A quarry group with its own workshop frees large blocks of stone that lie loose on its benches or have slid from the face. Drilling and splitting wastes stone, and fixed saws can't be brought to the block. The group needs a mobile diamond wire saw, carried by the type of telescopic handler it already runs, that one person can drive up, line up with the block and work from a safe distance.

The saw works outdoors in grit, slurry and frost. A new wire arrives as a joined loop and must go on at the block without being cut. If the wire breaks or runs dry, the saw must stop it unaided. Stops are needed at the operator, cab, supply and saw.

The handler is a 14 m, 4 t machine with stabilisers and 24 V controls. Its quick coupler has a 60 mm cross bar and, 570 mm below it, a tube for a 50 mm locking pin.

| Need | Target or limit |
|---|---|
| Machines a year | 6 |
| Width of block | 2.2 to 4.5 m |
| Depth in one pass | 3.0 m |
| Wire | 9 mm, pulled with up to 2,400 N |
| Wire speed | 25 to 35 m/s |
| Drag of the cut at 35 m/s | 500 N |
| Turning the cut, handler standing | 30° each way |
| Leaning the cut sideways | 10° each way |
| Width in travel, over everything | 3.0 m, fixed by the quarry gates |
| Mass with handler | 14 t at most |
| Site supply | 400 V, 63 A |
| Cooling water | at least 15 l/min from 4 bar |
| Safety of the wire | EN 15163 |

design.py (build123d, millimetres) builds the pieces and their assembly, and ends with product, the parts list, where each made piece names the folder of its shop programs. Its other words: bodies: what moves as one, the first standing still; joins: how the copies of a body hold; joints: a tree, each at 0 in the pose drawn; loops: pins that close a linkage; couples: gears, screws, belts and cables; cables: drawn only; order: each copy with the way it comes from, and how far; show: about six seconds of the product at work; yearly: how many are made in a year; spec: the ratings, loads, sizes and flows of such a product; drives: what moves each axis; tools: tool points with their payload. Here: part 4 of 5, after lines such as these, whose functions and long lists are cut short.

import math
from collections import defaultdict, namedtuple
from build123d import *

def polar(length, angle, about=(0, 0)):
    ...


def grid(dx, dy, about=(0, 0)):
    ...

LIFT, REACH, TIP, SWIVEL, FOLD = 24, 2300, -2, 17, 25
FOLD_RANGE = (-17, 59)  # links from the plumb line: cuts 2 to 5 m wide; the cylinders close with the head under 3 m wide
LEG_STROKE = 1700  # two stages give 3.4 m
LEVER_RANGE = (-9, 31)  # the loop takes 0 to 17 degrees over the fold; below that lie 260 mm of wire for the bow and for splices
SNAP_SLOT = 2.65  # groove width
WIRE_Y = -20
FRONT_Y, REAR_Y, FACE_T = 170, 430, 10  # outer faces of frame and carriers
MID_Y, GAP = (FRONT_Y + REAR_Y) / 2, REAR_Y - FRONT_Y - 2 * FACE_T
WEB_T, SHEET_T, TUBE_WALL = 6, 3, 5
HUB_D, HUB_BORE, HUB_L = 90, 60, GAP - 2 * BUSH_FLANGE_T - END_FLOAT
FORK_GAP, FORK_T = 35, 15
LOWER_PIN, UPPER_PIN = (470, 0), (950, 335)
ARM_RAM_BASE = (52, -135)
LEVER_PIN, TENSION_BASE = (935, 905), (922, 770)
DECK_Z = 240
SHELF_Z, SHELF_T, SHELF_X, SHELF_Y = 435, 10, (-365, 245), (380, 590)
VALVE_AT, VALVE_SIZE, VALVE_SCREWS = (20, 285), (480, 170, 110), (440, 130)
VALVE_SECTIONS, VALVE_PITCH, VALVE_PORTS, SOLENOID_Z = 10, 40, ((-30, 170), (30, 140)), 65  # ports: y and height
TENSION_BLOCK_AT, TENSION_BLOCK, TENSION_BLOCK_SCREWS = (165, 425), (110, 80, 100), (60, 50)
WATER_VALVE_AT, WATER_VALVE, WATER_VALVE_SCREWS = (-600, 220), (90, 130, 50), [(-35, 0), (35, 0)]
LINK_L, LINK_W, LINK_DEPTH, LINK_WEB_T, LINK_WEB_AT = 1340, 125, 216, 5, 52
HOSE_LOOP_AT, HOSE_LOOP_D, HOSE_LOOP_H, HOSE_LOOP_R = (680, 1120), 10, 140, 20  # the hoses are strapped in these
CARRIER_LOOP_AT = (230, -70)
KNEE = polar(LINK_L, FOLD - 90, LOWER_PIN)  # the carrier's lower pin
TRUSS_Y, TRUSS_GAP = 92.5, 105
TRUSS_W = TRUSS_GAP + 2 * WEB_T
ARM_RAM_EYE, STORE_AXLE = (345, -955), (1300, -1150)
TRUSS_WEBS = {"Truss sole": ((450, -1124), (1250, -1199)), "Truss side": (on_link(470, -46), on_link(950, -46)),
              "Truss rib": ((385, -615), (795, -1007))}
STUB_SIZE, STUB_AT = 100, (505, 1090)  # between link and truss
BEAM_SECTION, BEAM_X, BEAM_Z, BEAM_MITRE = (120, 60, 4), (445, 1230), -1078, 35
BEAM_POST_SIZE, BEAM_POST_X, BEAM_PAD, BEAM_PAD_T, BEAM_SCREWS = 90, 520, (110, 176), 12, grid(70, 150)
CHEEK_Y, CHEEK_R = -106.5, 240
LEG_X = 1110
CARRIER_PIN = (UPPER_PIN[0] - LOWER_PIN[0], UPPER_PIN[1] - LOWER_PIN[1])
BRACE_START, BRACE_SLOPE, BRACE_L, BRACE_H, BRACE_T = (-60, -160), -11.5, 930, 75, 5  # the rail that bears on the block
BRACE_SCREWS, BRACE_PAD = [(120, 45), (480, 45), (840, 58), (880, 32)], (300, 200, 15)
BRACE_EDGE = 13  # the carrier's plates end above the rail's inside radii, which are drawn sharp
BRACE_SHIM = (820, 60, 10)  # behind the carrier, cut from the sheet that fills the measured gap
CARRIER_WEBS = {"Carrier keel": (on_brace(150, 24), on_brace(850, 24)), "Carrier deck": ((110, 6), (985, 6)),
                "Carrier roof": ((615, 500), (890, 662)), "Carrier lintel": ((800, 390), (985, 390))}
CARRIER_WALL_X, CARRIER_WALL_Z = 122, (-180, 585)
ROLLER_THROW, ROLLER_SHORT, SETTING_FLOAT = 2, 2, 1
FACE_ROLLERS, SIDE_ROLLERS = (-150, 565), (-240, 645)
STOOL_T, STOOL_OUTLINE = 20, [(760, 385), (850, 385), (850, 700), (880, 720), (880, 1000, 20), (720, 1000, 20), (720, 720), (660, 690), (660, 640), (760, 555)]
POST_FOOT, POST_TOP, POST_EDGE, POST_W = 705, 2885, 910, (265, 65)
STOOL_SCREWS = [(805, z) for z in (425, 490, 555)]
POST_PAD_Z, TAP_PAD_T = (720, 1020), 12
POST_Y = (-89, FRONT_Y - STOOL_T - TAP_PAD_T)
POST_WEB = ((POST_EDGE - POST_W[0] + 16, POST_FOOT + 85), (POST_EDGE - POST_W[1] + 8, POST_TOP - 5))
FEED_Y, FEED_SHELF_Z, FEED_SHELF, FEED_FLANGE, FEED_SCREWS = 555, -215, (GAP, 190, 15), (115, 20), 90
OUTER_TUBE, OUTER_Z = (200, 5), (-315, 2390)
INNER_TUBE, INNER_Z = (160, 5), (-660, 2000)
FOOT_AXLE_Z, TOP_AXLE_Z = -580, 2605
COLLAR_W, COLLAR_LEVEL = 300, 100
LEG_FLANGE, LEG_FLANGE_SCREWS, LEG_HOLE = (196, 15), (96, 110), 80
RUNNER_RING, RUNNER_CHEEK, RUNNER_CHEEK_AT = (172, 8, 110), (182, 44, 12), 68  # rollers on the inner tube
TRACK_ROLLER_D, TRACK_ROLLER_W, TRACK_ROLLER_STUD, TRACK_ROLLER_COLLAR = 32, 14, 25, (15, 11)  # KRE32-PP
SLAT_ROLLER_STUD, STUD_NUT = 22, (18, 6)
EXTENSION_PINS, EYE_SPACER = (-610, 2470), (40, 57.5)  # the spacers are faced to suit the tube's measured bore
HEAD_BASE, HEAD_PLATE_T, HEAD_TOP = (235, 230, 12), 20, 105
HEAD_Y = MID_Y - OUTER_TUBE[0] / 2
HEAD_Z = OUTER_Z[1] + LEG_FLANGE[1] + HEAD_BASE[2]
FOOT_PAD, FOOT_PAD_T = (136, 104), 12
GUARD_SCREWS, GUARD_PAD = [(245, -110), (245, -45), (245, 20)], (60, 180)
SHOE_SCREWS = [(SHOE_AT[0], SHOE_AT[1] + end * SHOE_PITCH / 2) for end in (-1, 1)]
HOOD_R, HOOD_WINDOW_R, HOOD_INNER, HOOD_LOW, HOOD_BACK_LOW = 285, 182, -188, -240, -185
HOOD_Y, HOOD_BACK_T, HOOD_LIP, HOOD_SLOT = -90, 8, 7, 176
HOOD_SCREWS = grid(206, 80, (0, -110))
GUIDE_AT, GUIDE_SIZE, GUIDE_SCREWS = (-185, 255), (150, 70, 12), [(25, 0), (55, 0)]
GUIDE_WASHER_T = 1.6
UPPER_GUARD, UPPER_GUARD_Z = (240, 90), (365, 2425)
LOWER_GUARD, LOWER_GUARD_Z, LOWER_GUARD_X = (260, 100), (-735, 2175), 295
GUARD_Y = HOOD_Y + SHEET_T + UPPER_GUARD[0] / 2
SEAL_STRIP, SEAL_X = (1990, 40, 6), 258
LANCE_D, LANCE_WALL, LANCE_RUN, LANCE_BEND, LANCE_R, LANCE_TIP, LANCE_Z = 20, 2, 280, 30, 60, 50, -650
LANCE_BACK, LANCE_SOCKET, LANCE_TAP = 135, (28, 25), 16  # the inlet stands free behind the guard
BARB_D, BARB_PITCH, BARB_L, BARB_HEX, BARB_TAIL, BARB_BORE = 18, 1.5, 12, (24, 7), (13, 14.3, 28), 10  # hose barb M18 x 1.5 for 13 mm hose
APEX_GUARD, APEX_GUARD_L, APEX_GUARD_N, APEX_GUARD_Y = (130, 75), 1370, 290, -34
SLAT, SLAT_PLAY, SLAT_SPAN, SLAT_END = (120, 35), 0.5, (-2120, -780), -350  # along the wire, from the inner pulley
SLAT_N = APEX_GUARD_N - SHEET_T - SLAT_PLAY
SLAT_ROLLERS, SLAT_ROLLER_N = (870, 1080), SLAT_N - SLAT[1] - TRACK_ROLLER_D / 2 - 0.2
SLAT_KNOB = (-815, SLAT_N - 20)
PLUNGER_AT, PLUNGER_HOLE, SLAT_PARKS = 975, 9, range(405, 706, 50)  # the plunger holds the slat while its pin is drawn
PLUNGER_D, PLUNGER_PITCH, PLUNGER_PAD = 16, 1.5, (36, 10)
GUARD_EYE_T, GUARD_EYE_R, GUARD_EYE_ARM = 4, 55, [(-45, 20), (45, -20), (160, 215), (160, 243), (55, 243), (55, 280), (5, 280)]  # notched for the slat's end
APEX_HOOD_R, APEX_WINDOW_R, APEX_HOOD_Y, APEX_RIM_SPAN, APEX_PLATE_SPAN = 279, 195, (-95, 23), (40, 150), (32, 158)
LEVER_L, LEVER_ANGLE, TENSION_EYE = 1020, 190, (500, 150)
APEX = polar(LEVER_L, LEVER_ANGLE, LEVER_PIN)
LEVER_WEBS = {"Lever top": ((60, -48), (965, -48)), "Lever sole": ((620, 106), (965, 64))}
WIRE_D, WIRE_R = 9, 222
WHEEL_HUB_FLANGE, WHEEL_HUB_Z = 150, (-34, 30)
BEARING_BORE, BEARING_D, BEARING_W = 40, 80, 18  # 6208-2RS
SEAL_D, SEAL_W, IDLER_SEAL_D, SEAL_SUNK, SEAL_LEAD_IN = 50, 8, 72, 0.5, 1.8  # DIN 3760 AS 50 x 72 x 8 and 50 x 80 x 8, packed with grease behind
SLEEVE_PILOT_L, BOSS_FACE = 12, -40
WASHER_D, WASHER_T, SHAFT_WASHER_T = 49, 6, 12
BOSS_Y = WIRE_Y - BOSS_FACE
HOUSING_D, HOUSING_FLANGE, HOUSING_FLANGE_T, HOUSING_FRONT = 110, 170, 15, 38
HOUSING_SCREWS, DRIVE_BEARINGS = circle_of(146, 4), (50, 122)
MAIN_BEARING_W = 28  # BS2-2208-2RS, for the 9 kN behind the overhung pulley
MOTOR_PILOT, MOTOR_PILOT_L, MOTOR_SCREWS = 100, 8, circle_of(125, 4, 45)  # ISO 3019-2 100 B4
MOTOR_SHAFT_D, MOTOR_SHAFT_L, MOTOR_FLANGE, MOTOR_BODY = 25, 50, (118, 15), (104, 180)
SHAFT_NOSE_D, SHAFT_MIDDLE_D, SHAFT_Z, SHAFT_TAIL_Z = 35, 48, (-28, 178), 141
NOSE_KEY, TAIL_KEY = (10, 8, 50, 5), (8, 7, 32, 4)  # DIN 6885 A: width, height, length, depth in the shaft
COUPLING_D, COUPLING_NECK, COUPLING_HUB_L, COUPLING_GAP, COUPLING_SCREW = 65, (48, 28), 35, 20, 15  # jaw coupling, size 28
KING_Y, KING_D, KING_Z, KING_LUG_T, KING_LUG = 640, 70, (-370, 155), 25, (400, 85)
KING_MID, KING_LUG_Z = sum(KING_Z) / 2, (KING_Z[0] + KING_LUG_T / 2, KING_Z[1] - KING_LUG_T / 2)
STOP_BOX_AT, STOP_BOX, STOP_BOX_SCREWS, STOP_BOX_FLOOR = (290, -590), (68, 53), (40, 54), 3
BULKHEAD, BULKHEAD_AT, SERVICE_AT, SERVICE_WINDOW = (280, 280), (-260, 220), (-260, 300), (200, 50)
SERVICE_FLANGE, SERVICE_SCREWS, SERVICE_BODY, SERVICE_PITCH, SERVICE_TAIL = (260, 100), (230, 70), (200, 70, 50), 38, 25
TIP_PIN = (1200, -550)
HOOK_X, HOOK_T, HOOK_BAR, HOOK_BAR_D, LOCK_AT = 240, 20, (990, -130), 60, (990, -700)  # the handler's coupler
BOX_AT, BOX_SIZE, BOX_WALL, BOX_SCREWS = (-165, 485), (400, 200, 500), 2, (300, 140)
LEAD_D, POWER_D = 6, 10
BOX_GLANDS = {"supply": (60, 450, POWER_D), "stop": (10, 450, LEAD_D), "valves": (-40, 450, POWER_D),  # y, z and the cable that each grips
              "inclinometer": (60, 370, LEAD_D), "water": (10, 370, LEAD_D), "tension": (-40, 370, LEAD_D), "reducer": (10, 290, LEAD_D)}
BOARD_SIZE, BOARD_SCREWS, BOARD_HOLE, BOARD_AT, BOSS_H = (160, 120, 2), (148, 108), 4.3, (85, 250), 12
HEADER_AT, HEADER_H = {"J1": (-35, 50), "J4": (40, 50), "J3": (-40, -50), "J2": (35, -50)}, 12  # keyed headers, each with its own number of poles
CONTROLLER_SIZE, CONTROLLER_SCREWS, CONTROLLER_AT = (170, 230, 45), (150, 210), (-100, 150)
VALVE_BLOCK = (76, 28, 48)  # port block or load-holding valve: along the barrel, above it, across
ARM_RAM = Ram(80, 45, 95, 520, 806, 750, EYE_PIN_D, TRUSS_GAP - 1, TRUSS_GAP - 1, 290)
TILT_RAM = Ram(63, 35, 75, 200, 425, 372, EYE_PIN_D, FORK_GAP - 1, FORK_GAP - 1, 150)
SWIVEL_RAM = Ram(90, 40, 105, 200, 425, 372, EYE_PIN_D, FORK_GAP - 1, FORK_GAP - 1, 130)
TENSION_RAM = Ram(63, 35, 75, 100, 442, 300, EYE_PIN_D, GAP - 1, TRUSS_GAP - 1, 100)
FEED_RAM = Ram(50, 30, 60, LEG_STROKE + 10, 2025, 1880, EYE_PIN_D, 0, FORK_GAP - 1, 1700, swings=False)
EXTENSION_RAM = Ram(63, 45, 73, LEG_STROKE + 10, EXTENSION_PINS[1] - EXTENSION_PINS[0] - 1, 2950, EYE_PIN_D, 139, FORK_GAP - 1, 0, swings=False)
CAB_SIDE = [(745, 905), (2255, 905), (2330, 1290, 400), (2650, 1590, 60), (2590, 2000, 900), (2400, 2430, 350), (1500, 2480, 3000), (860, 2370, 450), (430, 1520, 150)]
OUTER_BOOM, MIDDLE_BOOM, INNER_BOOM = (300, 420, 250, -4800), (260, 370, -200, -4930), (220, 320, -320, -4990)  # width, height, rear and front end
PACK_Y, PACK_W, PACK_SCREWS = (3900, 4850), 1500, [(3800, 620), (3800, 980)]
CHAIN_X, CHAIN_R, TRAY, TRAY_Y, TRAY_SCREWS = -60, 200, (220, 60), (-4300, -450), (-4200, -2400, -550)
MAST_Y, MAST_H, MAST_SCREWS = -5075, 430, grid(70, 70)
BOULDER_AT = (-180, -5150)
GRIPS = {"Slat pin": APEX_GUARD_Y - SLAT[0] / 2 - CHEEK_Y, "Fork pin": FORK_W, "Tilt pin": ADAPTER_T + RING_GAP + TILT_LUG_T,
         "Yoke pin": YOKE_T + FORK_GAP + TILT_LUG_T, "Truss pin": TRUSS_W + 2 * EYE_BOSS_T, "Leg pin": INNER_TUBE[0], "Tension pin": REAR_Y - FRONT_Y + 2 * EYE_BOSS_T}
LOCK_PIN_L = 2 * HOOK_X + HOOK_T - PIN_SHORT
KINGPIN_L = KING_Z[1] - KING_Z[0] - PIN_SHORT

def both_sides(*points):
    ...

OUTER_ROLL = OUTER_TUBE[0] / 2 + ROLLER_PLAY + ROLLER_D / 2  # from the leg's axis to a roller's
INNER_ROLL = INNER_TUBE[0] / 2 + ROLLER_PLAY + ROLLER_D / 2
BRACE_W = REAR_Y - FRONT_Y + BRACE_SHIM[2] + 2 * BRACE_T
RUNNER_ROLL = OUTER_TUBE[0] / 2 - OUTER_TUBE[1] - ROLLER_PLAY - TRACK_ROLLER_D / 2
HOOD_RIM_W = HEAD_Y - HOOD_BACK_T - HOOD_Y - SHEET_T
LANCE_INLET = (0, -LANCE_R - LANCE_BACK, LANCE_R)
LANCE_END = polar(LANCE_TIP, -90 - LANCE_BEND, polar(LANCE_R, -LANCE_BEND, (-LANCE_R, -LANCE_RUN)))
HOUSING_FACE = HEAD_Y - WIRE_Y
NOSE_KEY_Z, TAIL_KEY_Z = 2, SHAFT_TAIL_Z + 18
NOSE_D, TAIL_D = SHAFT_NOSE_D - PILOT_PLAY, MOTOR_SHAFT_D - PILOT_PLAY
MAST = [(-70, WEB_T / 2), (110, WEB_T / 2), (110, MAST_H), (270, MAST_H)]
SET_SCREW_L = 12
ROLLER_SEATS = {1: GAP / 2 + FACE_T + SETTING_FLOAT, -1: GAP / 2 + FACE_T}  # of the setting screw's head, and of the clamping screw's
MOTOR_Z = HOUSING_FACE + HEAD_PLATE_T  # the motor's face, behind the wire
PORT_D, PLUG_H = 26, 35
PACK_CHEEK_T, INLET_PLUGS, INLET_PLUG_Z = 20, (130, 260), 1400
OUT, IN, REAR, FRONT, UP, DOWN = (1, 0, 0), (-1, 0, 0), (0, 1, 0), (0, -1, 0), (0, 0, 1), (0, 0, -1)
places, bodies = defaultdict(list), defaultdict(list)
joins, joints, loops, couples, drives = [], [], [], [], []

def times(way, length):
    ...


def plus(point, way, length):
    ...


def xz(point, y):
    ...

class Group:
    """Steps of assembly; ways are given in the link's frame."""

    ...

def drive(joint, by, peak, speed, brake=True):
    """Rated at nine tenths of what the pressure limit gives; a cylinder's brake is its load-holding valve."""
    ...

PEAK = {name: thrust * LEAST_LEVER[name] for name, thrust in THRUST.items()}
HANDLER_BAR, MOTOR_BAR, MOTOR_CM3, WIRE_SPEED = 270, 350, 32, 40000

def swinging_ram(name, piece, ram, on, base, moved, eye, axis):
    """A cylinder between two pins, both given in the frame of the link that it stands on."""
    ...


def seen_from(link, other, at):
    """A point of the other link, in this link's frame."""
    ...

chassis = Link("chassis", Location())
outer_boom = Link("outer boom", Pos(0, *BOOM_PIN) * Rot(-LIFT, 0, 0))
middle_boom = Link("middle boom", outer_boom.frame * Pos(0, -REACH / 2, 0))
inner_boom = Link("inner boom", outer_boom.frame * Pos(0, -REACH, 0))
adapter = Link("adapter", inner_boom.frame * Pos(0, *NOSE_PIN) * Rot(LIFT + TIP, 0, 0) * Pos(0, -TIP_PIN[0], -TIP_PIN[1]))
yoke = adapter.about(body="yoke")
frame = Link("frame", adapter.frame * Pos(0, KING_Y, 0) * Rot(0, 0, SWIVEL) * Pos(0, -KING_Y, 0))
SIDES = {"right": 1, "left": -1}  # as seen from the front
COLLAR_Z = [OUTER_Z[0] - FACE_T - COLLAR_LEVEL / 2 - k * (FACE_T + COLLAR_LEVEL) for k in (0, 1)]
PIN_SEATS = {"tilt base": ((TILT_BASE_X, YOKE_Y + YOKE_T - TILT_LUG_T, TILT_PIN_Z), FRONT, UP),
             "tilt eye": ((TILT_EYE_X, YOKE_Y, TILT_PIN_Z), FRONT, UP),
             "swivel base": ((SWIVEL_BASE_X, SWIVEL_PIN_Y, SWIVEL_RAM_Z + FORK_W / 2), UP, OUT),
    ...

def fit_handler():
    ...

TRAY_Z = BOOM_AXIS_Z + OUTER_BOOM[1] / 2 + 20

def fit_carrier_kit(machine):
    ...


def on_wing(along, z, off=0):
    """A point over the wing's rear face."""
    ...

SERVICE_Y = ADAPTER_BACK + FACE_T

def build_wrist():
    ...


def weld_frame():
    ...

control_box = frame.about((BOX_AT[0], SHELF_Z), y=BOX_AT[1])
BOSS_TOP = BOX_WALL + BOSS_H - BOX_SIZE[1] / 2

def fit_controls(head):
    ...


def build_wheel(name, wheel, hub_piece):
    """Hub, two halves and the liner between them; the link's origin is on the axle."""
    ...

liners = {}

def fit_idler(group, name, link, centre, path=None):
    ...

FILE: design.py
def fit_wire_drive(group, leg):
    axle = leg.about((0, TOP_AXLE_Z), y=WIRE_Y)
    rotor = axle.about(body="drive pulley")
    g, core = Group("drive spindle", axle), Group("drive shaft", axle)
    shaft = core.add(rotor.put("Drive shaft", z=REAR))

    def press_bearing(onto, bearing, y, way):
        _, inner = onto.add([axle.put(f"{bearing} outer", (0, y, 0), FRONT), rotor.put(f"{bearing} inner", (0, y, 0), FRONT)], way)
        joins.append([inner, shaft, "press"])

    press_bearing(core, "Bearing", DRIVE_BEARINGS[1] + BEARING_W / 2, REAR)
    core.add(rotor.put("Tail key", (MOTOR_SHAFT_D / 2 - TAIL_KEY[3], TAIL_KEY_Z, 0), OUT), OUT)
    core.add(rotor.put("Coupling", (0, SHAFT_TAIL_Z, 0), REAR), REAR)
    core.screws(rotor, "Set screw", [(-TAIL_D / 2 - SET_SCREW_L, SHAFT_TAIL_Z + COUPLING_SCREW, 0)], IN)
    core.add(rotor.put("Coupling spider", (0, SHAFT_TAIL_Z + COUPLING_HUB_L, 0), REAR), REAR)
    housing = g.add(axle.put("Drive housing", z=REAR))
    g.add(core, REAR)
    press_bearing(g, "Main bearing", DRIVE_BEARINGS[0] + MAIN_BEARING_W / 2, FRONT)
    g.add(axle.put("Bore circlip", (0, DRIVE_BEARINGS[0] - 0.05, 0), FRONT), FRONT, snap=[housing])
    g.add(axle.put("Drive seal", (0, DRIVE_BEARINGS[0] - SNAP_SLOT - SEAL_W, 0), REAR), FRONT, press=[housing])
    g.add(rotor.put("Shaft spacer", (0, -WHEEL_HUB_Z[0], 0), REAR), FRONT)
    g.add(rotor.put("Nose key", (SHAFT_NOSE_D / 2 - NOSE_KEY[3], NOSE_KEY_Z, 0), OUT), OUT)
    group.add(g, FRONT)
    group.screws(axle, "Screw M10x30", [xz(p, HOUSING_FACE - HOUSING_FLANGE_T) for p in HOUSING_SCREWS], FRONT, 300)
    m, far_end = Group("motor", axle), SHAFT_TAIL_Z + 2 * COUPLING_HUB_L + COUPLING_GAP
    motor = m.add([axle.put("Motor body", (0, MOTOR_Z, 0), REAR), rotor.put("Motor shaft", (0, MOTOR_Z, 0), REAR)])
    m.add(rotor.put("Coupling", (0, far_end, 0), FRONT), FRONT)
    m.screws(rotor, "Set screw", [(-MOTOR_SHAFT_D / 2 - SET_SCREW_L, far_end - COUPLING_SCREW, 0)], IN)
    group.add(m, REAR)
    group.screws(axle, "Screw M10x30", [xz(p, MOTOR_Z + MOTOR_FLANGE[1]) for p in MOTOR_SCREWS], REAR, 300)
    wheel, _, liners["wire"] = build_wheel("drive wheel", rotor.about(y=-WIRE_Y), "Drive hub")
    group.add(wheel, FRONT)
    group.add(rotor.put("Shaft washer", (0, -WHEEL_HUB_Z[1], 0), FRONT), FRONT)
    group.screws(rotor, "Shaft screw", [(0, -WHEEL_HUB_Z[1] - SHAFT_WASHER_T, 0)], FRONT)
    torque = 0.93 * MOTOR_CM3 * MOTOR_BAR / (20 * math.pi)
    drive(rotor.joint("wire", "hinge", leg, (0, 0, 0), times(FRONT, leg.side)), motor, torque, round(math.degrees(WIRE_SPEED / WIRE_R)), brake=False)  # it runs down on its oil


def fit_roller(group, link, centre, axis, way, slide, tube):
    """A guide roller, turned by the tube that runs on it, with its eccentric at mid setting."""
    name, middle = f"roller {len(places['Roller shell']) + 1}", plus(centre, DOWN, ROLLER_THROW)
    shell = link.about(body=name)
    _, wheel = group.add([link.put("Roller axle", middle, axis, UP), shell.put("Roller shell", middle, axis)], way)
    for end, seat in ROLLER_SEATS.items():
        group.screws(link, "Shoulder screw", [plus(centre, axis, end * seat)], times(axis, end), 100)
    shell.joint(name, "hinge", link, middle, axis)
    couples.append({"follows": name, "drive": slide, "between": [wheel, tube], "friction": True})


# ---- One arm
def weld_link(name, link, top_nipple):
    """The link's frame has x along it, from its upper pin; each grease nipple faces an open edge of frame or carrier."""
    g, face = Group(name, link), (LINK_DEPTH - WEB_T) / 2
    back = g.add(link.plate("Link plate", MID_Y + face))
    ends = ((0, top_nipple), (LINK_L, DOWN))
    hubs = g.add([link.put("Link hub", (x, MID_Y, 0), FRONT, times(way, -1)) for x, way in ends], FRONT, weld=[back])
    webs = g.add([link.web("Link web", ((0, z), (LINK_L, z))) for z in (-LINK_WEB_AT, LINK_WEB_AT)], FRONT, weld=[back])
    front = g.add(link.plate("Link plate", MID_Y - face), FRONT, weld=hubs + webs)
    return g, (front, back), lambda: [g.bushes(link, hub, "Link", (x, MID_Y, 0), FRONT, HUB_L, HUB_D, way) for hub, (x, way) in zip(hubs, ends)]


def weld_lower_link(hand, truss):
    link = truss.about(turn=FOLD - 90)
    g, (face, rear_face), press_bushes = weld_link(f"{hand} lower link", link, DOWN)
    g.add([link.put("Hose loop", (along, MID_Y + LINK_DEPTH / 2, 0), REAR, UP) for along in HOSE_LOOP_AT], REAR, weld=[rear_face])
    near = TRUSS_Y + TRUSS_W / 2
    stubs = g.add([link.put("Truss stub", (along, near, 0), REAR) for along in STUB_AT], FRONT, weld=[face])
    back = g.add(truss.plate("Truss plate", near - WEB_T / 2), FRONT, weld=stubs)
    g.eye_boss(truss, back, xz(ARM_RAM_EYE, near), REAR)
    inside = [truss.put("Truss boss", xz(STORE_AXLE, BOSS_Y), FRONT), truss.plate("Truss back", TRUSS_Y), *[truss.web(piece, ends, TRUSS_Y) for piece, ends in TRUSS_WEBS.items()]]
    for piece in inside:
        g.add(piece, FRONT, weld=[back])
    front = g.add(truss.plate("Truss plate", near - TRUSS_W + WEB_T / 2), FRONT, weld=inside)
    g.keeper(truss, g.eye_boss(truss, front, xz(ARM_RAM_EYE, near - TRUSS_W), FRONT), PIN_SEATS["arm eye"])
    post = g.add(truss.put("Beam post", (BEAM_POST_X, near - TRUSS_W, BEAM_Z), FRONT), FRONT, weld=[front])
    g.add(truss.plate("Post flange", CHEEK_Y + 1.5 * BEAM_PAD_T, (BEAM_POST_X, BEAM_Z)), FRONT, weld=[post])
    press_bushes()
    return g


def weld_front_beam(hand, truss):
    g = Group(f"{hand} front beam", truss)
    beam = g.add(truss.put("Front beam", (BEAM_X[0], CHEEK_Y - BEAM_SECTION[1] / 2, BEAM_Z), OUT, DOWN))
    g.add([truss.plate("Beam flange", CHEEK_Y + BEAM_PAD_T / 2, (BEAM_POST_X, BEAM_Z)), truss.plate("Pulley cheek", CHEEK_Y + WEB_T / 2, STORE_AXLE)], REAR, weld=[beam])
    return g


def build_carrier(hand, carrier, outer_tube):
    g, guide = Group(f"{hand} carrier", carrier), carrier.about((LEG_X, 0))
    back = g.add(carrier.plate("Carrier plate", REAR_Y - FACE_T / 2))
    webs = [carrier.web(piece, ends) for piece, ends in CARRIER_WEBS.items()]
    webs += [guide.web("Carrier wall", [(x, z) for z in CARRIER_WALL_Z]) for x in (-CARRIER_WALL_X, CARRIER_WALL_X)]
    for web in webs:
        g.add(web, FRONT, weld=[back])
    front = g.add(carrier.plate("Carrier plate", FRONT_Y + FACE_T / 2), FRONT, weld=webs)
    lug_x = (GAP + FACE_T) / 2
    for face, y, way, levels in ((front, FRONT_Y, FRONT, FACE_ROLLERS), (back, REAR_Y, REAR, FACE_ROLLERS[1:])):
        g.pin_bosses(carrier, face, y - way[1] * FACE_T / 2, (0, 0), CARRIER_PIN)
        lugs = [guide.put("Roller lug", (x, y, z), OUT if way == FRONT else IN, UP, "z") for x, z in both_sides(*[(lug_x, z) for z in levels])]
        g.add(lugs, way, weld=[face])
    shelf = g.add(guide.put("Feed shelf", (0, FEED_Y, FEED_SHELF_Z - FEED_SHELF[2] / 2), flip="z"), REAR, weld=[back])
    g.add([guide.rib("Feed stay", (x, REAR_Y, 0)) for x in (-lug_x, lug_x)], REAR, weld=[back, shelf])
    g.add(carrier.put("Hose loop", xz(CARRIER_LOOP_AT, REAR_Y), REAR, UP), REAR, weld=[back])
    for z in FACE_ROLLERS:
        for way in (FRONT, REAR):
            fit_roller(g, guide, plus((0, MID_Y, z), way, OUTER_ROLL), OUT, way, f"{hand} feed", outer_tube)
    for z, way in zip(SIDE_ROLLERS, (DOWN, UP)):
        for x in (-OUTER_ROLL, OUTER_ROLL):
            fit_roller(g, guide, (x, MID_Y, z), FRONT, way, f"{hand} feed", outer_tube)
    brace = carrier.about(BRACE_START, BRACE_SLOPE, y=BRACE_SHIM[2] / 2)
    r = Group(f"{hand} brace rail", brace)
    rail = r.add(brace.put("Brace rail", (0, MID_Y, 0), OUT, REAR, "x"))
    r.add(brace.plate("Rail eye", MID_Y - (BRACE_W - BRACE_T) / 2, (BRACE_L, BRACE_EDGE)), OUT, weld=[rail])
    g.add(r, DOWN)
    g.add(brace.plate("Brace shim", REAR_Y), xz(polar(-1, BRACE_SLOPE), 0), 1000)
    for way, screw in ((FRONT, "Rail screw"), (REAR, "Screw M10x25")):
        g.screws(brace, screw, [plus((along, MID_Y, up), way, BRACE_W / 2) for along, up in BRACE_SCREWS], way)
    g.add(brace.put("Brace pad", (BRACE_L - BRACE_PAD[0] / 2 - 20, MID_Y, -BRACE_PAD[2] / 2), flip="z"), DOWN, glue=[rail])
    return g


def weld_post(hand, carrier):
    g = Group(f"{hand} post", carrier)
    back = g.add(carrier.plate("Post side", POST_Y[1] - SHEET_T / 2))
    pad = g.add(carrier.plate("Post pad", POST_Y[1] + TAP_PAD_T / 2), REAR, weld=[back])
    g.add(carrier.plate("Post stool", FRONT_Y - STOOL_T / 2), REAR, weld=[pad])
    web = g.add(carrier.web("Post web", POST_WEB, sum(POST_Y) / 2), FRONT, weld=[back])
    g.add(carrier.plate("Post side", POST_Y[0] + SHEET_T / 2), FRONT, weld=[web])
    return g


# ---- One leg
def weld_inner_leg(hand, leg, tube):
    g, (_, ring_t, _), (_, high, cheek_t) = Group(f"{hand} inner leg", leg), RUNNER_RING, RUNNER_CHEEK
    below, rollers = [g.add(tube)], []
    for k, (across, along) in enumerate(((REAR, OUT), (OUT, REAR))):
        floor = INNER_Z[1] + k * (ring_t + high)
        ring = g.add(leg.put("Runner ring", (0, MID_Y, floor + ring_t / 2), flip="z"), UP, weld=below)
        middles = {s: plus((0, MID_Y, floor + ring_t + high / 2), across, s * RUNNER_CHEEK_AT) for s in (-1, 1)}
        below = g.add([leg.put("Runner cheek", middle, across, along, "z") for middle in middles.values()], UP, weld=[ring])
        rollers += [(plus(plus(middle, across, -s * cheek_t / 2), along, end * RUNNER_ROLL), times(across, -s), times(along, 100 * end)) for s, middle in middles.items() for end in (-1, 1)]
    face = MID_Y - INNER_TUBE[0] / 2
    pad = g.add(leg.plate("Foot pad", face - FOOT_PAD_T / 2, (0, FOOT_AXLE_Z)), FRONT, weld=[tube])
    boss = g.add(leg.put("Leg boss", (0, BOSS_Y, FOOT_AXLE_Z), FRONT), FRONT, weld=[pad])
    g.add(leg.plate("Guard bracket", GUARD_Y + (LOWER_GUARD[0] + FACE_T) / 2, (0, FOOT_AXLE_Z)), FRONT, weld=[boss])
    g.keeper(leg, tube, PIN_SEATS["extension eye"])
    for seat, way, aside in rollers:
        g.add(leg.put("Track roller", seat, way), path=[times(way, TRACK_ROLLER_STUD + 2), aside])
        g.add(leg.put("Stud nut", plus(seat, way, -cheek_t), times(way, -1)), times(way, -1), 100)
    return g


def build_leg(hand, leg, inner_leg, tube):
    g, inner_tube = Group(f"{hand} leg", leg), inner_leg.put("Inner tube", (0, MID_Y, INNER_Z[0]))
    above = [g.add(tube)]
    g.add(leg.put("Leg flange", (0, MID_Y, OUTER_Z[1] + LEG_FLANGE[1] / 2), flip="z"), UP, weld=above)
    levels = list(zip(COLLAR_Z, (REAR, OUT), (OUT, REAR)))
    for z, across, along in levels:
        ring = g.add(leg.put("Collar ring", (0, MID_Y, z + (COLLAR_LEVEL + FACE_T) / 2), flip="z"), DOWN, weld=above)
        above = g.add([leg.put("Collar cheek", plus((0, MID_Y, z), across, s * (GAP + FACE_T) / 2), across, along, "z") for s in (-1, 1)], DOWN, weld=[ring])
        if across == REAR:
            for s in (-1, 1):
                lug = g.add(leg.rib("Feed lug", (s * (FORK_GAP + FORK_T) / 2, REAR_Y, z)), REAR, weld=above[1:])
            g.keeper(leg, lug, PIN_SEATS["feed eye"])
    g.add(weld_inner_leg(hand, inner_leg, inner_tube), DOWN, 2900)
    for z, across, along in levels:
        for way in (along, times(along, -1)):
            fit_roller(g, leg, plus((0, MID_Y, z), way, INNER_ROLL), across, way, f"{hand} extension", inner_tube)
    return g


def weld_leg_head(hand, leg):
    g, driven = Group(f"{hand} leg head", leg), hand == "left"
    base = g.add(leg.put("Head base", (0, MID_Y, HEAD_Z - HEAD_BASE[2] / 2), flip="z"))
    face = g.add(leg.plate("Motor plate" if driven else "Idler plate", HEAD_Y + HEAD_PLATE_T / 2, (0, TOP_AXLE_Z)), UP, weld=[base])
    stays = g.add([leg.rib("Head stay", (s * (GRIPS["Leg pin"] - FACE_T) / 2, HEAD_Y + HEAD_PLATE_T, HEAD_Z)) for s in (-1, 1)], REAR, weld=[base, face])
    g.keeper(leg, stays[1], PIN_SEATS["extension base"])
    if not driven:
        g.add(leg.put("Leg boss", (0, BOSS_Y, TOP_AXLE_Z), FRONT), FRONT, weld=[face])
    return g


def weld_hood(hand, leg):
    g, hood = Group(f"{hand} hood", leg), leg.about((0, TOP_AXLE_Z))
    back = g.add(hood.plate("Hood back", HEAD_Y - HOOD_BACK_T / 2))
    rim = g.add(hood.plate("Hood rim", HOOD_Y + SHEET_T + HOOD_RIM_W / 2), FRONT, weld=[back])
    guard = g.add(leg.put("Upper guard", (HOOD_R, GUARD_Y, UPPER_GUARD_Z[0]), UP, REAR, "x"), FRONT, weld=[rim])
    g.add(hood.plate("Hood cover", HOOD_Y + SHEET_T / 2), FRONT, weld=[rim, guard])
    for way in (FRONT, REAR):
        y = GUARD_Y + way[1] * (UPPER_GUARD[0] + SEAL_STRIP[2]) / 2
        g.add(leg.plate("Seal strip", y, (SEAL_X, UPPER_GUARD_Z[0] + SEAL_STRIP[0] / 2), 90), way, glue=[guard])
    g.add(hood.plate("Post guide", HOOD_Y - GUIDE_SIZE[2] / 2, GUIDE_AT), FRONT)
    seats = [(GUIDE_AT[0] + x, GUIDE_AT[1] + z) for x, z in GUIDE_SCREWS]
    g.add([hood.put("Washer", xz(p, HOOD_Y - GUIDE_SIZE[2]), FRONT) for p in seats], FRONT)
    g.screws(hood, "Screw M8x25", [xz(p, HOOD_Y - GUIDE_SIZE[2] - GUIDE_WASHER_T) for p in seats], FRONT)
    for p in seats:
        g.add(hood.put("Nut", xz(p, HOOD_Y + SHEET_T), REAR), path=[times(REAR, 30), times(DOWN, 30), times(IN, 300)])
    return g


BARB_SEAT = (0, LANCE_SOCKET[1] - LANCE_INLET[1], LANCE_R)


def weld_lower_guard(hand, leg):
    g = Group(f"{hand} lower guard", leg)
    guard = g.add(leg.put(f"{hand.title()} guard", (LOWER_GUARD_X, GUARD_Y, LOWER_GUARD_Z[0]), UP, REAR, "x"))
    g.add(leg.plate("Guard pad", GUARD_Y + LOWER_GUARD[0] / 2 - SHEET_T - TAP_PAD_T / 2, (0, FOOT_AXLE_Z)), IN, weld=[guard])
    if hand == "left":
        mouth, nose = leg.about((LOWER_GUARD_X + LANCE_D / 2, LANCE_Z), y=WIRE_Y), xz(polar(1, -90 - LANCE_BEND), 0)
        lance = g.add(mouth.put("Water lance"), OUT, weld=[guard])
        g.add(mouth.put("Lance cap", plus(xz(LANCE_END, 0), nose, LANCE_WALL / 2), nose), nose, 100, weld=[lance])
        g.add(mouth.put("Lance socket", BARB_SEAT, REAR), REAR, 100, weld=[lance])
        g.screws(mouth, "Hose barb", [BARB_SEAT], REAR)
    front = GUARD_Y - LOWER_GUARD[0] / 2
    g.add(leg.plate("Wear shoe", front + SHEET_T + TAP_PAD_T / 2, (0, FOOT_AXLE_Z)), IN)
    g.screws(leg, "Rail screw", [(x, front, FOOT_AXLE_Z + z) for x, z in SHOE_SCREWS], FRONT)
    return g


Limb = namedtuple("Limb", "truss carrier leg inner_leg")


def fit_side(head, hand):
    half = head.link = frame.sided(SIDES[hand])
    truss, upper = half.about(LOWER_PIN, body=f"{hand} lower link"), half.about(UPPER_PIN, FOLD - 90, f"{hand} upper link")
    carrier = half.about(KNEE, body=f"{hand} carrier")
    guide = carrier.about((LEG_X, 0))
    leg, inner_leg = guide.about(body=f"{hand} leg"), guide.about(body=f"{hand} inner leg")
    along_link, fold = xz(polar(1, FOLD - 90), 0), [v - FOLD for v in FOLD_RANGE]

    head.add(weld_lower_link(hand, truss), along_link, 1000)
    head.pivot(half, xz(LOWER_PIN, MID_Y))
    g, _, press_bushes = weld_link(f"{hand} upper link", upper, UP)
    press_bushes()
    head.add(g, OUT, 1500)
    head.pivot(half, xz(UPPER_PIN, MID_Y))
    ram = swinging_ram(f"{hand} arm", "Arm", ARM_RAM, half, xz(ARM_RAM_BASE, TRUSS_Y), truss, seen_from(half, truss, xz(ARM_RAM_EYE, TRUSS_Y)), FRONT)
    head.add(ram, DOWN, 1400)
    head.eye_pin(half, "Leg pin", PIN_SEATS["arm base"], (500, 0, -400))
    head.eye_pin(truss, "Truss pin", PIN_SEATS["arm eye"], (-200, 0, -300))
    drive(truss.joint(f"{hand} arm", "hinge", frame, (0, MID_Y, 0), FRONT, fold), ram, PEAK["arm"], 4)

    tube = leg.put("Outer tube", (0, MID_Y, OUTER_Z[0]))
    head.add(build_carrier(hand, carrier, tube), OUT, 1200)
    for pin in ((0, 0), CARRIER_PIN):
        head.pivot(carrier, xz(pin, MID_Y))
    upper.joint(f"{hand} upper link", "hinge", frame, (0, MID_Y, 0), FRONT, fold)
    carrier.joint(f"{hand} knee", "hinge", truss, (0, MID_Y, 0), REAR, fold)
    carrier.loop(upper, xz(CARRIER_PIN, MID_Y), FRONT)

    head.add(build_leg(hand, leg, inner_leg, tube), DOWN, 3000)
    top = FEED_SHELF_Z + FEED_RAM.body
    ram = [guide.put("Feed barrel", (0, FEED_Y, top), OUT, DOWN, "z"), leg.put("Feed rod", (0, FEED_Y, COLLAR_Z[0] + FEED_RAM.closed), OUT, DOWN, "z")]
    head.add(ram, path=[times(UP, 250), times(REAR, 400)])
    head.screws(guide, "Screw M10x30", [(x, y, FEED_SHELF_Z - FEED_SHELF[2]) for x, y in grid(FEED_SCREWS, FEED_SCREWS, (0, FEED_Y))], DOWN, 500)
    head.eye_pin(leg, "Fork pin", PIN_SEATS["feed eye"])
    drive(leg.joint(f"{hand} feed", "slide", carrier, (0, MID_Y, 0), DOWN, [0, LEG_STROKE]), ram, PEAK["feed"], 60)

    head.add(weld_leg_head(hand, leg), UP)
    head.screws(leg, "Screw M12x25", [(x, y, HEAD_Z) for x, y in grid(*LEG_FLANGE_SCREWS, (0, MID_Y))], UP, 350)
    low, high = EXTENSION_PINS
    ram = [leg.put("Extension barrel", (0, MID_Y, high), OUT, DOWN, "z"), inner_leg.put("Extension rod", (0, MID_Y, low + EXTENSION_RAM.closed), OUT, DOWN, "z")]
    head.add(ram, UP, 3400)
    head.add([inner_leg.put("Eye spacer", plus((0, MID_Y, low), way, FORK_GAP / 2 - 0.25), way) for way in (OUT, IN)], DOWN)
    head.eye_pin(inner_leg, "Leg pin", PIN_SEATS["extension eye"])
    head.eye_pin(leg, "Leg pin", PIN_SEATS["extension base"])
    drive(inner_leg.joint(f"{hand} extension", "slide", leg, (0, MID_Y, 0), DOWN, [0, LEG_STROKE]), ram, PEAK["extension"], 60)

    fit_idler(head, f"{hand} foot pulley", inner_leg, (0, FOOT_AXLE_Z))
    fit_idler(head, f"{hand} store pulley", truss, STORE_AXLE)
    if hand == "left":
        fit_wire_drive(head, leg)
    else:
        fit_idler(head, f"{hand} top pulley", leg, (0, TOP_AXLE_Z))
    head.add(weld_hood(hand, leg), UP, 2600)
    head.screws(leg, "Screw M8x30", [(x, HEAD_Y + HEAD_PLATE_T, TOP_AXLE_Z + z) for x, z in HOOD_SCREWS], REAR, 300)
    head.add(weld_lower_guard(hand, inner_leg), OUT)
    head.screws(inner_leg, "Screw M10x25", [(x, GUARD_Y + LOWER_GUARD[0] / 2 + FACE_T, FOOT_AXLE_Z + z) for x, z in GUARD_SCREWS], REAR, 400)
    head.add(weld_post(hand, carrier), IN, 150, path=[times(IN, 100), times(FRONT, 500)])
    head.screws(carrier, "Screw M10x30", [xz(p, FRONT_Y - STOOL_T) for p in STOOL_SCREWS], FRONT, 400)
    return Limb(truss, carrier, leg, inner_leg)


# ---- Tensioner and apex guards
lever = frame.about(LEVER_PIN, LEVER_ANGLE, "lever")
apex = frame.about(APEX, body="lever")
JOURNAL_Y = APEX_HOOD_Y[1]


def fit_lever(head):
    g, face = Group("lever", lever), (TRUSS_W - WEB_T) / 2
    back = g.add(lever.plate("Lever plate", MID_Y + face))
    hub, boss = lever.put("Link hub", (0, MID_Y, 0), FRONT), lever.put("Lever boss", (LEVER_L, JOURNAL_Y, 0), FRONT)
    top, sole = [lever.web(piece, ends) for piece, ends in LEVER_WEBS.items()]
    inside = g.add([hub, boss, top, sole], FRONT, 500, weld=[back])
    throat = g.add(lever.plate("Lever throat", MID_Y), FRONT, weld=[back, sole])
    front = g.add(lever.plate("Lever plate", MID_Y - face), FRONT, weld=[*inside, throat])
    g.eye_boss(lever, back, xz(TENSION_EYE, MID_Y + TRUSS_W / 2), REAR)
    g.keeper(lever, g.eye_boss(lever, front, xz(TENSION_EYE, MID_Y - TRUSS_W / 2), FRONT), PIN_SEATS["tension eye"])
    g.bushes(lever, hub, "Link", (0, MID_Y, 0), FRONT, HUB_L, HUB_D, IN)
    ram = swinging_ram("tension", "Tension", TENSION_RAM, frame, xz(TENSION_BASE, MID_Y), lever, seen_from(frame, lever, xz(TENSION_EYE, MID_Y)), FRONT)
    head.add(ram, UP)
    head.eye_pin(frame, "Tension pin", PIN_SEATS["tension base"])
    head.add(g, UP, 600)
    head.pivot(frame, xz(LEVER_PIN, MID_Y))
    head.eye_pin(lever, "Truss pin", PIN_SEATS["tension eye"])
    drive(lever.joint("tension", "hinge", frame, (0, MID_Y, 0), REAR, LEVER_RANGE), ram, PEAK["tension"], 5)


def crossing(start, end):
    """Length and direction of the wire from over the first pulley to under the second."""
    dx, dz = end[0] - start[0], end[1] - start[1]
    length = math.sqrt(dx * dx + dz * dz - (2 * WIRE_R) ** 2)
    return length, math.degrees(math.atan2(dz, dx) - math.atan2(2 * WIRE_R, length))


STORE = (LOWER_PIN[0] + STORE_AXLE[0], LOWER_PIN[1] + STORE_AXLE[1])
SLAT_TRAVEL = (2255, 3065)  # shortest and longest run of the wire, at any fold with the lever at either end
GUARD_SWING = {"right": [-38, 43], "left": [-60, 36]}  # against the lever, as the arms fold and open


def fit_apex_guard(head, hand, truss):
    start = (SIDES[hand] * APEX[0], APEX[1])
    run, slope = crossing(start, STORE)
    guard = head.link = frame.sided(SIDES[hand]).about(start, slope, f"{hand} apex guard")
    slat = guard.about((run, 0), body=f"{hand} slat")
    flange_y = APEX_GUARD_Y + APEX_GUARD[0] / 2
    arm_y = APEX_GUARD_Y - (SLAT[0] + WEB_T) / 2

    s = Group(f"{hand} slat", slat)
    body = s.add(slat.put("Slat", (SLAT_SPAN[0], APEX_GUARD_Y, SLAT_N), OUT, FRONT, "x"))
    tongue = s.add(slat.web("Slat tongue", [(x, SLAT_N - SHEET_T / 2) for x in (SLAT_SPAN[1], SLAT_END)], APEX_GUARD_Y), UP, weld=[body])
    s.add(slat.plate("Slat arm", arm_y), FRONT, weld=[body, tongue])
    s.add(slat.put("Screw M12x25", xz(SLAT_KNOB, arm_y + WEB_T / 2 + SHEET_T), REAR), path=[times(REAR, 40), times(DOWN, 100)])
    s.add(slat.put("Knob", xz(SLAT_KNOB, arm_y - WEB_T / 2), FRONT), FRONT)

    g = Group(f"{hand} apex guard", guard)
    body = g.add(guard.put("Apex guard", (0, APEX_GUARD_Y, APEX_GUARD_N), OUT, FRONT, "x"))
    g.add(guard.plate("Guard eye", flange_y + GUARD_EYE_T / 2 if hand == "right" else flange_y - SHEET_T - GUARD_EYE_T / 2), DOWN, weld=[body])
    g.add(guard.plate("Plunger pad", flange_y + PLUNGER_PAD[1] / 2, (PLUNGER_AT, SLAT_KNOB[1])), REAR, weld=[body])
    g.screws(guard, "Index plunger", [(PLUNGER_AT, flange_y + PLUNGER_PAD[1], SLAT_KNOB[1])], REAR)
    g.add(s, DOWN)
    for along in SLAT_ROLLERS:
        for way in (FRONT, REAR):
            wall = plus((along, APEX_GUARD_Y, SLAT_ROLLER_N), way, APEX_GUARD[0] / 2)
            g.add(guard.put("Slat roller", plus(wall, way, -SHEET_T), times(way, -1)), path=[times(way, -SLAT_ROLLER_STUD - 2), times(DOWN, 100)])
            g.add(guard.put("Knob", wall, way), way)
    head.add(g, FRONT, 500)
    if hand == "right":
        head.add(apex.put("Guard washer", (0, flange_y - SHEET_T / 2, 0), FRONT), FRONT)
    head.add(weld_front_beam(hand, truss), FRONT)
    head.screws(truss, "Screw M10x25", [(BEAM_POST_X + x, CHEEK_Y, BEAM_Z + z) for x, z in BEAM_SCREWS], FRONT)
    head.eye_pin(truss, "Slat pin", (xz(STORE_AXLE, CHEEK_Y), FRONT, UP), times(DOWN, 400))
    guard.joint(f"{hand} apex guard", "hinge", lever, (0, flange_y, 0), FRONT, GUARD_SWING[hand])
    slat.joint(f"{hand} slat", "slide", guard, (0, APEX_GUARD_Y, SLAT_N), OUT, [v - run for v in SLAT_TRAVEL])
    slat.loop(truss, (0, arm_y, 2 * WIRE_R), FRONT)
    return guard, slat


def fit_apex(head):
    g, (front, rear) = Group("apex hood", apex), APEX_HOOD_Y
    back = g.add(apex.plate("Apex back", rear - SHEET_T / 2))
    rim = g.add(apex.plate("Apex rim", (front + rear) / 2), FRONT, weld=[back])
    g.add(apex.plate("Apex cover", front + SHEET_T / 2), FRONT, weld=[rim])
    head.add(g, path=[times(DOWN, 330), times(FRONT, 400)])
    fit_idler(head, "apex pulley", apex, (0, 0), [times(FRONT, SLEEVE_PILOT_L + 3), times(DOWN, 450), times(FRONT, 400)])


# ---- The whole machine
machine, saw_head = Group("machine", chassis), Group("saw head", frame)
machine.add(fit_handler())
fit_carrier_kit(machine)
saw_head.add(weld_frame())
fit_controls(saw_head)
fit_lever(saw_head)
arms = {hand: fit_side(saw_head, hand) for hand in SIDES}
guards = {hand: fit_apex_guard(saw_head, hand, arms[hand].truss) for hand in SIDES}
saw_head.link = frame
fit_apex(saw_head)
saw_head.add(build_wrist(), REAR, 800)
saw_head.pivot(frame, (0, KING_Y, KING_MID), UP, "Kingpin", KINGPIN_L)
saw_head.eye_pin(frame, "Fork pin", PIN_SEATS["swivel base"])
machine.link = adapter
machine.add(saw_head, path=[times(UP, 100), times(FRONT, 1500)])
machine.pivot(adapter, (0, *LOCK_AT), OUT, "Lock pin", LOCK_PIN_L)
machine.add(adapter.put("Service plug", xz(SERVICE_AT, SERVICE_Y), REAR, IN), REAR, 60)
machine.link = chassis
machine.add(chassis.put("Boulder", (*BOULDER_AT, 0), UP, (*polar(1, SWIVEL), 0)), FRONT, 3000)


# ======== Wire, hoses and leads

# Oil, water and the supply cable run from the pack through the drag chain, and in a loop round the tip pin, to one multi-coupling on the adapter.
# Oil, 60 l/min and 350 bar at most, within 26 kW: from the 400 V, 63 A power pack (or the handler, at 270 bar) to the valve bank and back.
#   Its ten sections drive the wire motor and the nine cylinders of the head, each through a pair of hoses; eight cylinders lock by their own holding valves.
#   The tension cylinder floats on the tension block's accumulator: 114 bar pull the wire with 2400 N, and 60 mm of loop change that by 6 percent.
#   The motor takes 58 l/min at 40 m/s, and its case drains to the pack's tank by a DN12 hose of its own, at 0.7 bar.
#   Hoses end in ISO 8434-1 fittings and are strapped to the loops on links and carriers; neither fittings nor straps are drawn
# Water, 4 bar: from the pack's coupling through the water valve and its flow switch, and along the left arm to the lance.
# 24 V, 10 A: from the pack to J1 of the stop board, with the CAN bus, both stop loops, the reset button's pair and RUN. The board makes three rails:
#   LOGIC, fuse 2 A, never switched: controller (J2), and the valve bank's electronics with all their sensors (J3).
#   VALVES, fuse 5 A, behind K1 and K2: solenoids of the nine cylinder sections (J3). As RUN (J1) it holds the pack's pump contactor and, by the lead to the cab,
#     the handler's enabling relay, without which boom, stabilisers and travel stand.
#   SAW, behind K4 as well: solenoids of the motor's section alone (J3), so that a slack or dry wire can still be tensioned, raised and folded.
# Stop: loop A (from +24 V) and loop B (from 0 V) each pass the radio receiver and the buttons on pack, cab (its lead) and adapter (J4).
#   They hold the force-guided relays K1 and K2, which stay out until the reset button on the pack works K3; that needs both to have dropped.
#   The controller reads loop A, VALVES and K4's break contact (J2).
# Trips: the controller drops K4 and halts the feed on loss of water (flow switch), or if the wire breaks or slackens (pressure sensor, and the lever's run).
#   It has a lead each to the tension block's sensor and its solenoids, the water valve (flow switch and solenoid) and the inclinometer.
#   Each stroke sensor, and the motor's speed sensor, has a lead beside its hoses to the input of its valve section.
cables = []
HOSE_D, MOTOR_HOSE_D, SUPPLY_D, WATER_D, DRAIN_D, CHAIN_D = 16, 24, 32, 20, 22, 44
LINES = ((1, HOSE_D), (0, HOSE_D), (-1, LEAD_D))  # the two hoses and the lead of a drive, side by side
HOSE_PITCH = 20


def via(link, at, way):
    return [link.body, link.point(at), link.way(way).normalized()]


def end_on(copy, at, way):
    """A point and a direction in a copy's own coordinates."""
    piece, number = copy.rsplit("-", 1)
    place = places[piece][int(number) - 1]
    point = (place * Pos(*at)).position
    return [next(body for body, copies in bodies.items() if copy in copies), point, (place * Pos(*plus(at, way, 1))).position - point]


def lay(diameter, *stations, finish="black rubber"):
    cables.append({"d": diameter, "finish": finish, "through": list(stations)})


def backward(stations):
    return [[body, point, -way] for body, point, way in stations[::-1]]


def wrap(link, centre, angles):
    """The wire round a pulley, through these angles."""
    turn = math.copysign(90, angles[-1] - angles[0])
    return [via(link, xz(polar(WIRE_R, a, centre), WIRE_Y), xz(polar(1, a + turn), 0)) for a in angles]


def half_loop(hand):
    """From the free span round the foot, top and store pulleys to the apex."""
    arm, (guard, slat) = arms[hand], guards[hand]
    leaves = -crossing((SIDES[hand] * APEX[0], APEX[1]), STORE)[1]
    rise = (LEG_X - WIRE_R + STORE[0] + WIRE_R - KNEE[0]) / 2
    return [*wrap(arm.inner_leg, (0, FOOT_AXLE_Z), (-90, -60, -30, 0)), *wrap(arm.leg, (0, TOP_AXLE_Z), range(0, 181, 30)),
            via(arm.carrier, (rise, WIRE_Y, POST_FOOT), DOWN), *wrap(slat, (0, 2 * WIRE_R), [leaves - k * (leaves + 90) / 5 for k in range(6)]),
            *wrap(guard, (0, 0), (90, 115))]


# A new loop goes on from the front, through the hoods' windows, once the two slat pins are drawn.
wire = [*half_loop("right"), via(apex, (0, WIRE_Y, WIRE_R), IN), *backward(half_loop("left"))]
lay(WIRE_D, *wire, wire[0], finish="#b5622e plastic")

# ---- From the valve bank to the drives
SECTIONS = ["motor", "left extension", "left feed", "left arm", "tilt", "swivel", "right arm", "right feed", "right extension", "tension"]
LANE_Y = {"feed": 610, "extension": 632, "motor": 660, "water": 690}  # behind the frame
LANE_STEP = -160  # nearer behind the links
ARM_HOSE_RISE = 25  # of the front hose before it turns over, as slack for the folded arm


def section_x(name):
    return VALVE_AT[0] + (SECTIONS.index(name) - (VALVE_SECTIONS - 1) / 2) * VALVE_PITCH


def from_rear(name, k):
    """Line k leaves its section toward the rear, under the shelf."""
    y, z = (VALVE_SIZE[1] / 2, SOLENOID_Z) if k < 0 else (VALVE_PORTS[1 - k][0] + PORT_D / 2, VALVE_PORTS[1 - k][1] - PORT_D / 2)
    return [via(frame, (section_x(name), VALVE_AT[1] + y, DECK_Z + z), REAR), via(frame, (section_x(name), 500, DECK_Z + z), REAR)], DECK_Z + z

def from_top(name, k):
    """Line k leaves its section upward; a lead rises between the two ports."""
    y, *heights = (0, VALVE_SIZE[2], VALVE_PORTS[0][1]) if k < 0 else VALVE_PORTS[k]
    return [via(frame, (section_x(name), VALVE_AT[1] + y, DECK_Z + z), UP) for z in heights], VALVE_AT[1] + y, DECK_Z + heights[-1]


def arch(link, start, end, z):
    """Half a circle that rises from the first point and comes down on the second."""
    radius, (dx, dy, _) = math.dist(start, end) / 2, (Vector(end) - Vector(start)).normalized()
    return [via(link, plus((*start, z), (dx * (1 - cos), dy * (1 - cos), sin), radius), (dx * sin, dy * sin, cos)) for cos, sin in (polar(1, a) for a in range(45, 181, 45))]


def to_block(copy, ram, k):
    return end_on(copy, (ram.valve + k * HOSE_PITCH, ram.tube / 2 + VALVE_BLOCK[1], 0), FRONT)


def down_arm(hand, lane, k, z):
    """Behind frame, lower link and knee."""
    half, link, y = frame.sided(SIDES[hand]), arms[hand].truss.about(turn=FOLD - 90), LANE_Y[lane]
    step = k * (MOTOR_HOSE_D + 2 if lane in ("motor", "water") else HOSE_PITCH)
    return [via(half, (320, y, z), OUT), via(half, (530 + step, y, 130), DOWN), *[via(link, (along, y + LANE_STEP, step), OUT) for along in HOSE_LOOP_AT],
            via(arms[hand].carrier, (CARRIER_LOOP_AT[0], y + LANE_STEP, CARRIER_LOOP_AT[1] + step), OUT)]


for number, (hand, side) in enumerate(SIDES.items(), 1):
    half, arm = frame.sided(side), arms[hand]
    guide = arm.carrier.about((LEG_X, 0))
    for k, diameter in LINES:
        step = k * HOSE_PITCH
        start, y, z = from_top(f"{hand} arm", k)
        lay(diameter, *start, *arch(half, (side * section_x(f"{hand} arm"), y), (95 + step, 115), z + ARM_HOSE_RISE * (k == 0)), via(half, (215 + step, 135, 10), (0.5, 0, -1)),
            end_on(f"Arm barrel-{number}", (ARM_RAM.valve - VALVE_BLOCK[0] / 2, ARM_RAM.tube / 2 + 16, -0.8 * step * side), OUT))
        start, z = from_rear(f"{hand} feed", k)
        feed_z = FEED_SHELF_Z + FEED_RAM.body - FEED_RAM.valve + step
        lay(diameter, *start, *down_arm(hand, "feed", k, z), via(guide, (-480, LANE_Y["feed"] + LANE_STEP, feed_z - 60), OUT),
            *[via(guide, (x, FEED_Y + FEED_RAM.tube / 2 + 14, feed_z), OUT) for x in (-160, -VALVE_BLOCK[2] / 2)])
        start, z = from_rear(f"{hand} extension", k)
        lay(diameter, *start, *down_arm(hand, "extension", k, z), via(guide, (-480, LANE_Y["extension"] + LANE_STEP, step - 100), OUT), via(guide, (-255 - step, 482, 150), UP),
            via(guide, (-270 - step, 460, 700), (0, -0.3, 1)), via(guide, (-270 - step, 160, 1300), UP), via(guide, (-265 - step, 160, 1600), UP),
            via(arm.leg, (-110, 470, EXTENSION_PINS[1] + step), OUT), to_block(f"Extension barrel-{number}", EXTENSION_RAM, -k))

left, left_guide = arms["left"], arms["left"].carrier.about((LEG_X, 0))
for k, diameter in LINES:
    step = k * HOSE_PITCH
    start, z = from_rear("tilt", k)
    lay(diameter, *start, via(frame, (-120, 725, z - 30), IN), via(frame, (-260 - step, 715, 80), DOWN), via(adapter, (-235 - step, 720, -300), DOWN), to_block("Tilt barrel-1", TILT_RAM, -k))
    start, z = from_rear("swivel", k)
    lay(diameter, *start, via(frame, (200, 725, z - 30), OUT), via(frame, (395 + step, 725, 190), DOWN), to_block("Swivel barrel-1", SWIVEL_RAM, -k))
    start, y, _ = from_top("tension", k)
    to_ram = [via(frame, (480 + step, 405, 470 - step), OUT), via(frame, (680, 395, 610 - step), (1, -0.2, 0.7)),
              end_on("Tension barrel-1", (TENSION_RAM.valve + VALVE_BLOCK[0] / 2, TENSION_RAM.tube / 2 + 16, 0.8 * step), IN)]
    if k < 0:
        lay(diameter, *start, via(frame, (300, 330, 470), (1, 0.5, 0)), *to_ram)
    else:
        lay(diameter, *start, end_on("Tension block-1", (20 + step, -TENSION_BLOCK[1] / 2, 60 - 2 * step), REAR))
        lay(diameter, end_on("Tension block-1", (TENSION_BLOCK[0] / 2, -20, 70 - 1.5 * step), OUT), *to_ram)
    start, z = from_rear("motor", k)
    port, wide = (26 * (2 * k - 1), 0) if k >= 0 else (0, -24), k * (MOTOR_HOSE_D + 2)
    lay(MOTOR_HOSE_D if k >= 0 else diameter, *start, *down_arm("left", "motor", k, z), via(left_guide, (-20, 680, wide - 90), OUT), via(left_guide, (200 - wide, 560, 250), UP),
        via(left.leg, (200 - wide, 510, 2250), UP), via(left.leg, (120 - wide, 545, TOP_AXLE_Z + port[1] - 40), (-1, 0, 0.6)),
        via(left.leg, (-port[0], WIRE_Y + MOTOR_Z + MOTOR_BODY[1] + 8 * (k >= 0), TOP_AXLE_Z + port[1]), FRONT))

# ---- Along the boom
CHAIN_Z, CHAIN_BEND_Y, CHAIN_SAG = TRAY_Z + SHEET_T + CHAIN_D / 2, -700, (-2900, 150)


def in_chain(x):
    """From the tray's front end round the bend, which travels with the middle section, to the mast."""
    x, top = CHAIN_X + x, CHAIN_Z + 2 * CHAIN_R
    bend = [via(middle_boom, (x, *polar(CHAIN_R, a, (CHAIN_BEND_Y, CHAIN_Z + CHAIN_R))), (0, *polar(1, a + 90))) for a in range(-90, 91, 45)]
    return [via(outer_boom, (x, TRAY_Y[0] + 20, CHAIN_Z), REAR), *bend, via(middle_boom, (x, CHAIN_SAG[0], top - CHAIN_SAG[1]), FRONT),
            via(inner_boom, (x, MAST_Y + MAST[2][0] + 20, top), FRONT)]


SUPPLY_LINES = {"pressure": (SUPPLY_D, -45), "return": (SUPPLY_D, -12), "water": (WATER_D, 15), "drain": (DRAIN_D, 37), "cable": (POWER_D, 54)}  # and each one's place in the chain


def service_x(name):
    return SERVICE_AT[0] + (list(SUPPLY_LINES).index(name) - 2) * SERVICE_PITCH


def from_socket(name):
    return [via(adapter, (service_x(name), y, SERVICE_AT[1]), FRONT) for y in (SERVICE_Y - SERVICE_TAIL, SERVICE_Y - 2 * SERVICE_TAIL)]


for x in (-1, 1):
    lay(CHAIN_D, *in_chain(x * (TRAY[0] - CHAIN_D - 10) / 2), finish="black plastic")  # the drag chain's two side bands
for n, (name, (diameter, x)) in enumerate(SUPPLY_LINES.items()):
    flank, z, beside = -OUTER_BOOM[0] / 2 - 22, -150 - 36 * n, x - 225
    along_boom = [via(chassis, (-420 - 40 * n, PACK_Y[0] + 150, 1250), UP), via(chassis, (-400 - 40 * n, 3550, 2200), FRONT), via(outer_boom, (flank, -1100, z), FRONT),
                  via(outer_boom, (flank, TRAY_Y[0] - 100, z), FRONT), via(outer_boom, (flank - 25, TRAY_Y[0] - 250 - 20 * n, -10 - 5 * n), (0.1, 0, 1)), *in_chain(x)]
    # The loop hangs under the nose and rises through the tip axis, so that tipping only bends it.
    loop = [via(inner_boom, (beside, -5200, 250), DOWN), via(inner_boom, (beside, -5100, -450), (0, 0.3, -1)), via(inner_boom, (beside, -4880, -1050), DOWN),
            via(inner_boom, (beside, -5130, -1340), FRONT), via(adapter, (beside, *TIP_PIN), UP)]
    lay(diameter, *along_boom, *loop, via(adapter, (service_x(name), 1220, 100), UP),
        via(adapter, (service_x(name), SERVICE_Y + FACE_T + 2 * SERVICE_BODY[2] + SERVICE_TAIL, SERVICE_AT[1]), FRONT))
for y in INLET_PLUGS:  # to the cab: its stop button's loops, and RUN
    lay(POWER_D, via(chassis, (PACK_W / 2 - 70, PACK_Y[0] + y, INLET_PLUG_Z), DOWN), via(chassis, (600, PACK_Y[0], 1340 - y / 5), (-0.5, -1, 0)),
        via(chassis, (380, 3500, 1600 - y / 5), (0, -1, 0.5)), via(chassis, (400, CAB_SIDE[3][0] - 12, 1720 - y / 5), FRONT))

# ---- From the multi-coupling onto the head
BANK_END = (VALVE_SECTIONS * VALVE_PITCH - 3) / 2
BOW_X = -440  # the hoses bow out beside the shelf, with slack for swivel and side tilt at their ends together
for name, z in (("pressure", 30), ("return", 75)):
    lay(SUPPLY_D, *from_socket(name), via(frame, (BOW_X, 620, DECK_Z + z + 140), FRONT), via(frame, (VALVE_AT[0] - BANK_END, VALVE_AT[1], DECK_Z + z + 10), OUT))
lay(DRAIN_D, *from_socket("drain"), via(frame, (-330, 730, 230), IN), *down_arm("left", "water", 1, 300)[1:], via(left_guide, (-10, 715, -135), OUT), via(left_guide, (250, 560, 250), UP),
    via(left.leg, (250, 510, 2250), UP), via(left.leg, (130, 560, TOP_AXLE_Z + 10), (-1, 0, 0.4)), via(left.leg, (0, WIRE_Y + MOTOR_Z + MOTOR_BODY[1], TOP_AXLE_Z + 21), FRONT))
WATER_PORTS = [end_on("Water valve-1", (0, end * (WATER_VALVE[1] / 2 - 4), 30), FRONT) for end in (1, -1)]
lay(WATER_D, *from_socket("water"), via(frame, (BOW_X, 660, 520), (-1, -1, 0)), WATER_PORTS[0])
barb = end_on("Hose barb-1", (0, 0, BARB_HEX[1] + BARB_TAIL[2]), DOWN)
lay(WATER_D, WATER_PORTS[1], *down_arm("left", "water", 0, 300)[2:], via(left_guide, (0, 720, -160), OUT), via(left_guide, (290, 480, 350), UP),
    via(left.inner_leg, (275, 330, 2200), FRONT), via(left.inner_leg, (275, 175, 2000), DOWN), via(left.inner_leg, (275, 180, -100), DOWN),
    via(left.inner_leg, (295, 330, -500), DOWN), barb)


# ---- In and round the control box
def gland(name):
    """Up beside the box and through a gland, inward."""
    (y, z, _), wall = BOX_GLANDS[name], BOX_SIZE[0] / 2
    return [via(control_box, (wall + z / 6, y, z - 90), UP), via(control_box, (wall + 30, y, z), IN), via(control_box, (wall - 10, y, z), IN)]


def header(name):
    return end_on("Stop board-1", (*HEADER_AT[name], BOARD_SIZE[2] + HEADER_H), DOWN)


def plug(x):
    face = BOSS_TOP + CONTROLLER_SIZE[2] + 12
    z = CONTROLLER_AT[1] - CONTROLLER_SIZE[1] / 4
    return [via(control_box, (CONTROLLER_AT[0] + x + 50, face + 50, z + x + 20), (-1, 0, -0.5)), via(control_box, (CONTROLLER_AT[0] + x, face, z + x), FRONT)]


def behind_shelf(x):
    return via(frame, (x, SHELF_Y[1] + 20, SHELF_Z), UP)


lay(POWER_D, *from_socket("cable"), via(frame, (-20, 720, 280), (1, -1, 0)), behind_shelf(90), *gland("supply"), header("J1"))
lay(LEAD_D, via(adapter, on_wing(STOP_BOX_AT[0], STOP_BOX_AT[1] + STOP_BOX[0] / 2, 20), UP), via(adapter, (-330, 850, -200), UP), via(adapter, (-240, 820, 180), (0.5, -0.3, 1)),
    via(frame, (-20, 700, 260), (1, -0.7, 0)), behind_shelf(75), *gland("stop"), header("J4"))
lay(LEAD_D, *backward([header("J2")]), *plug(18))
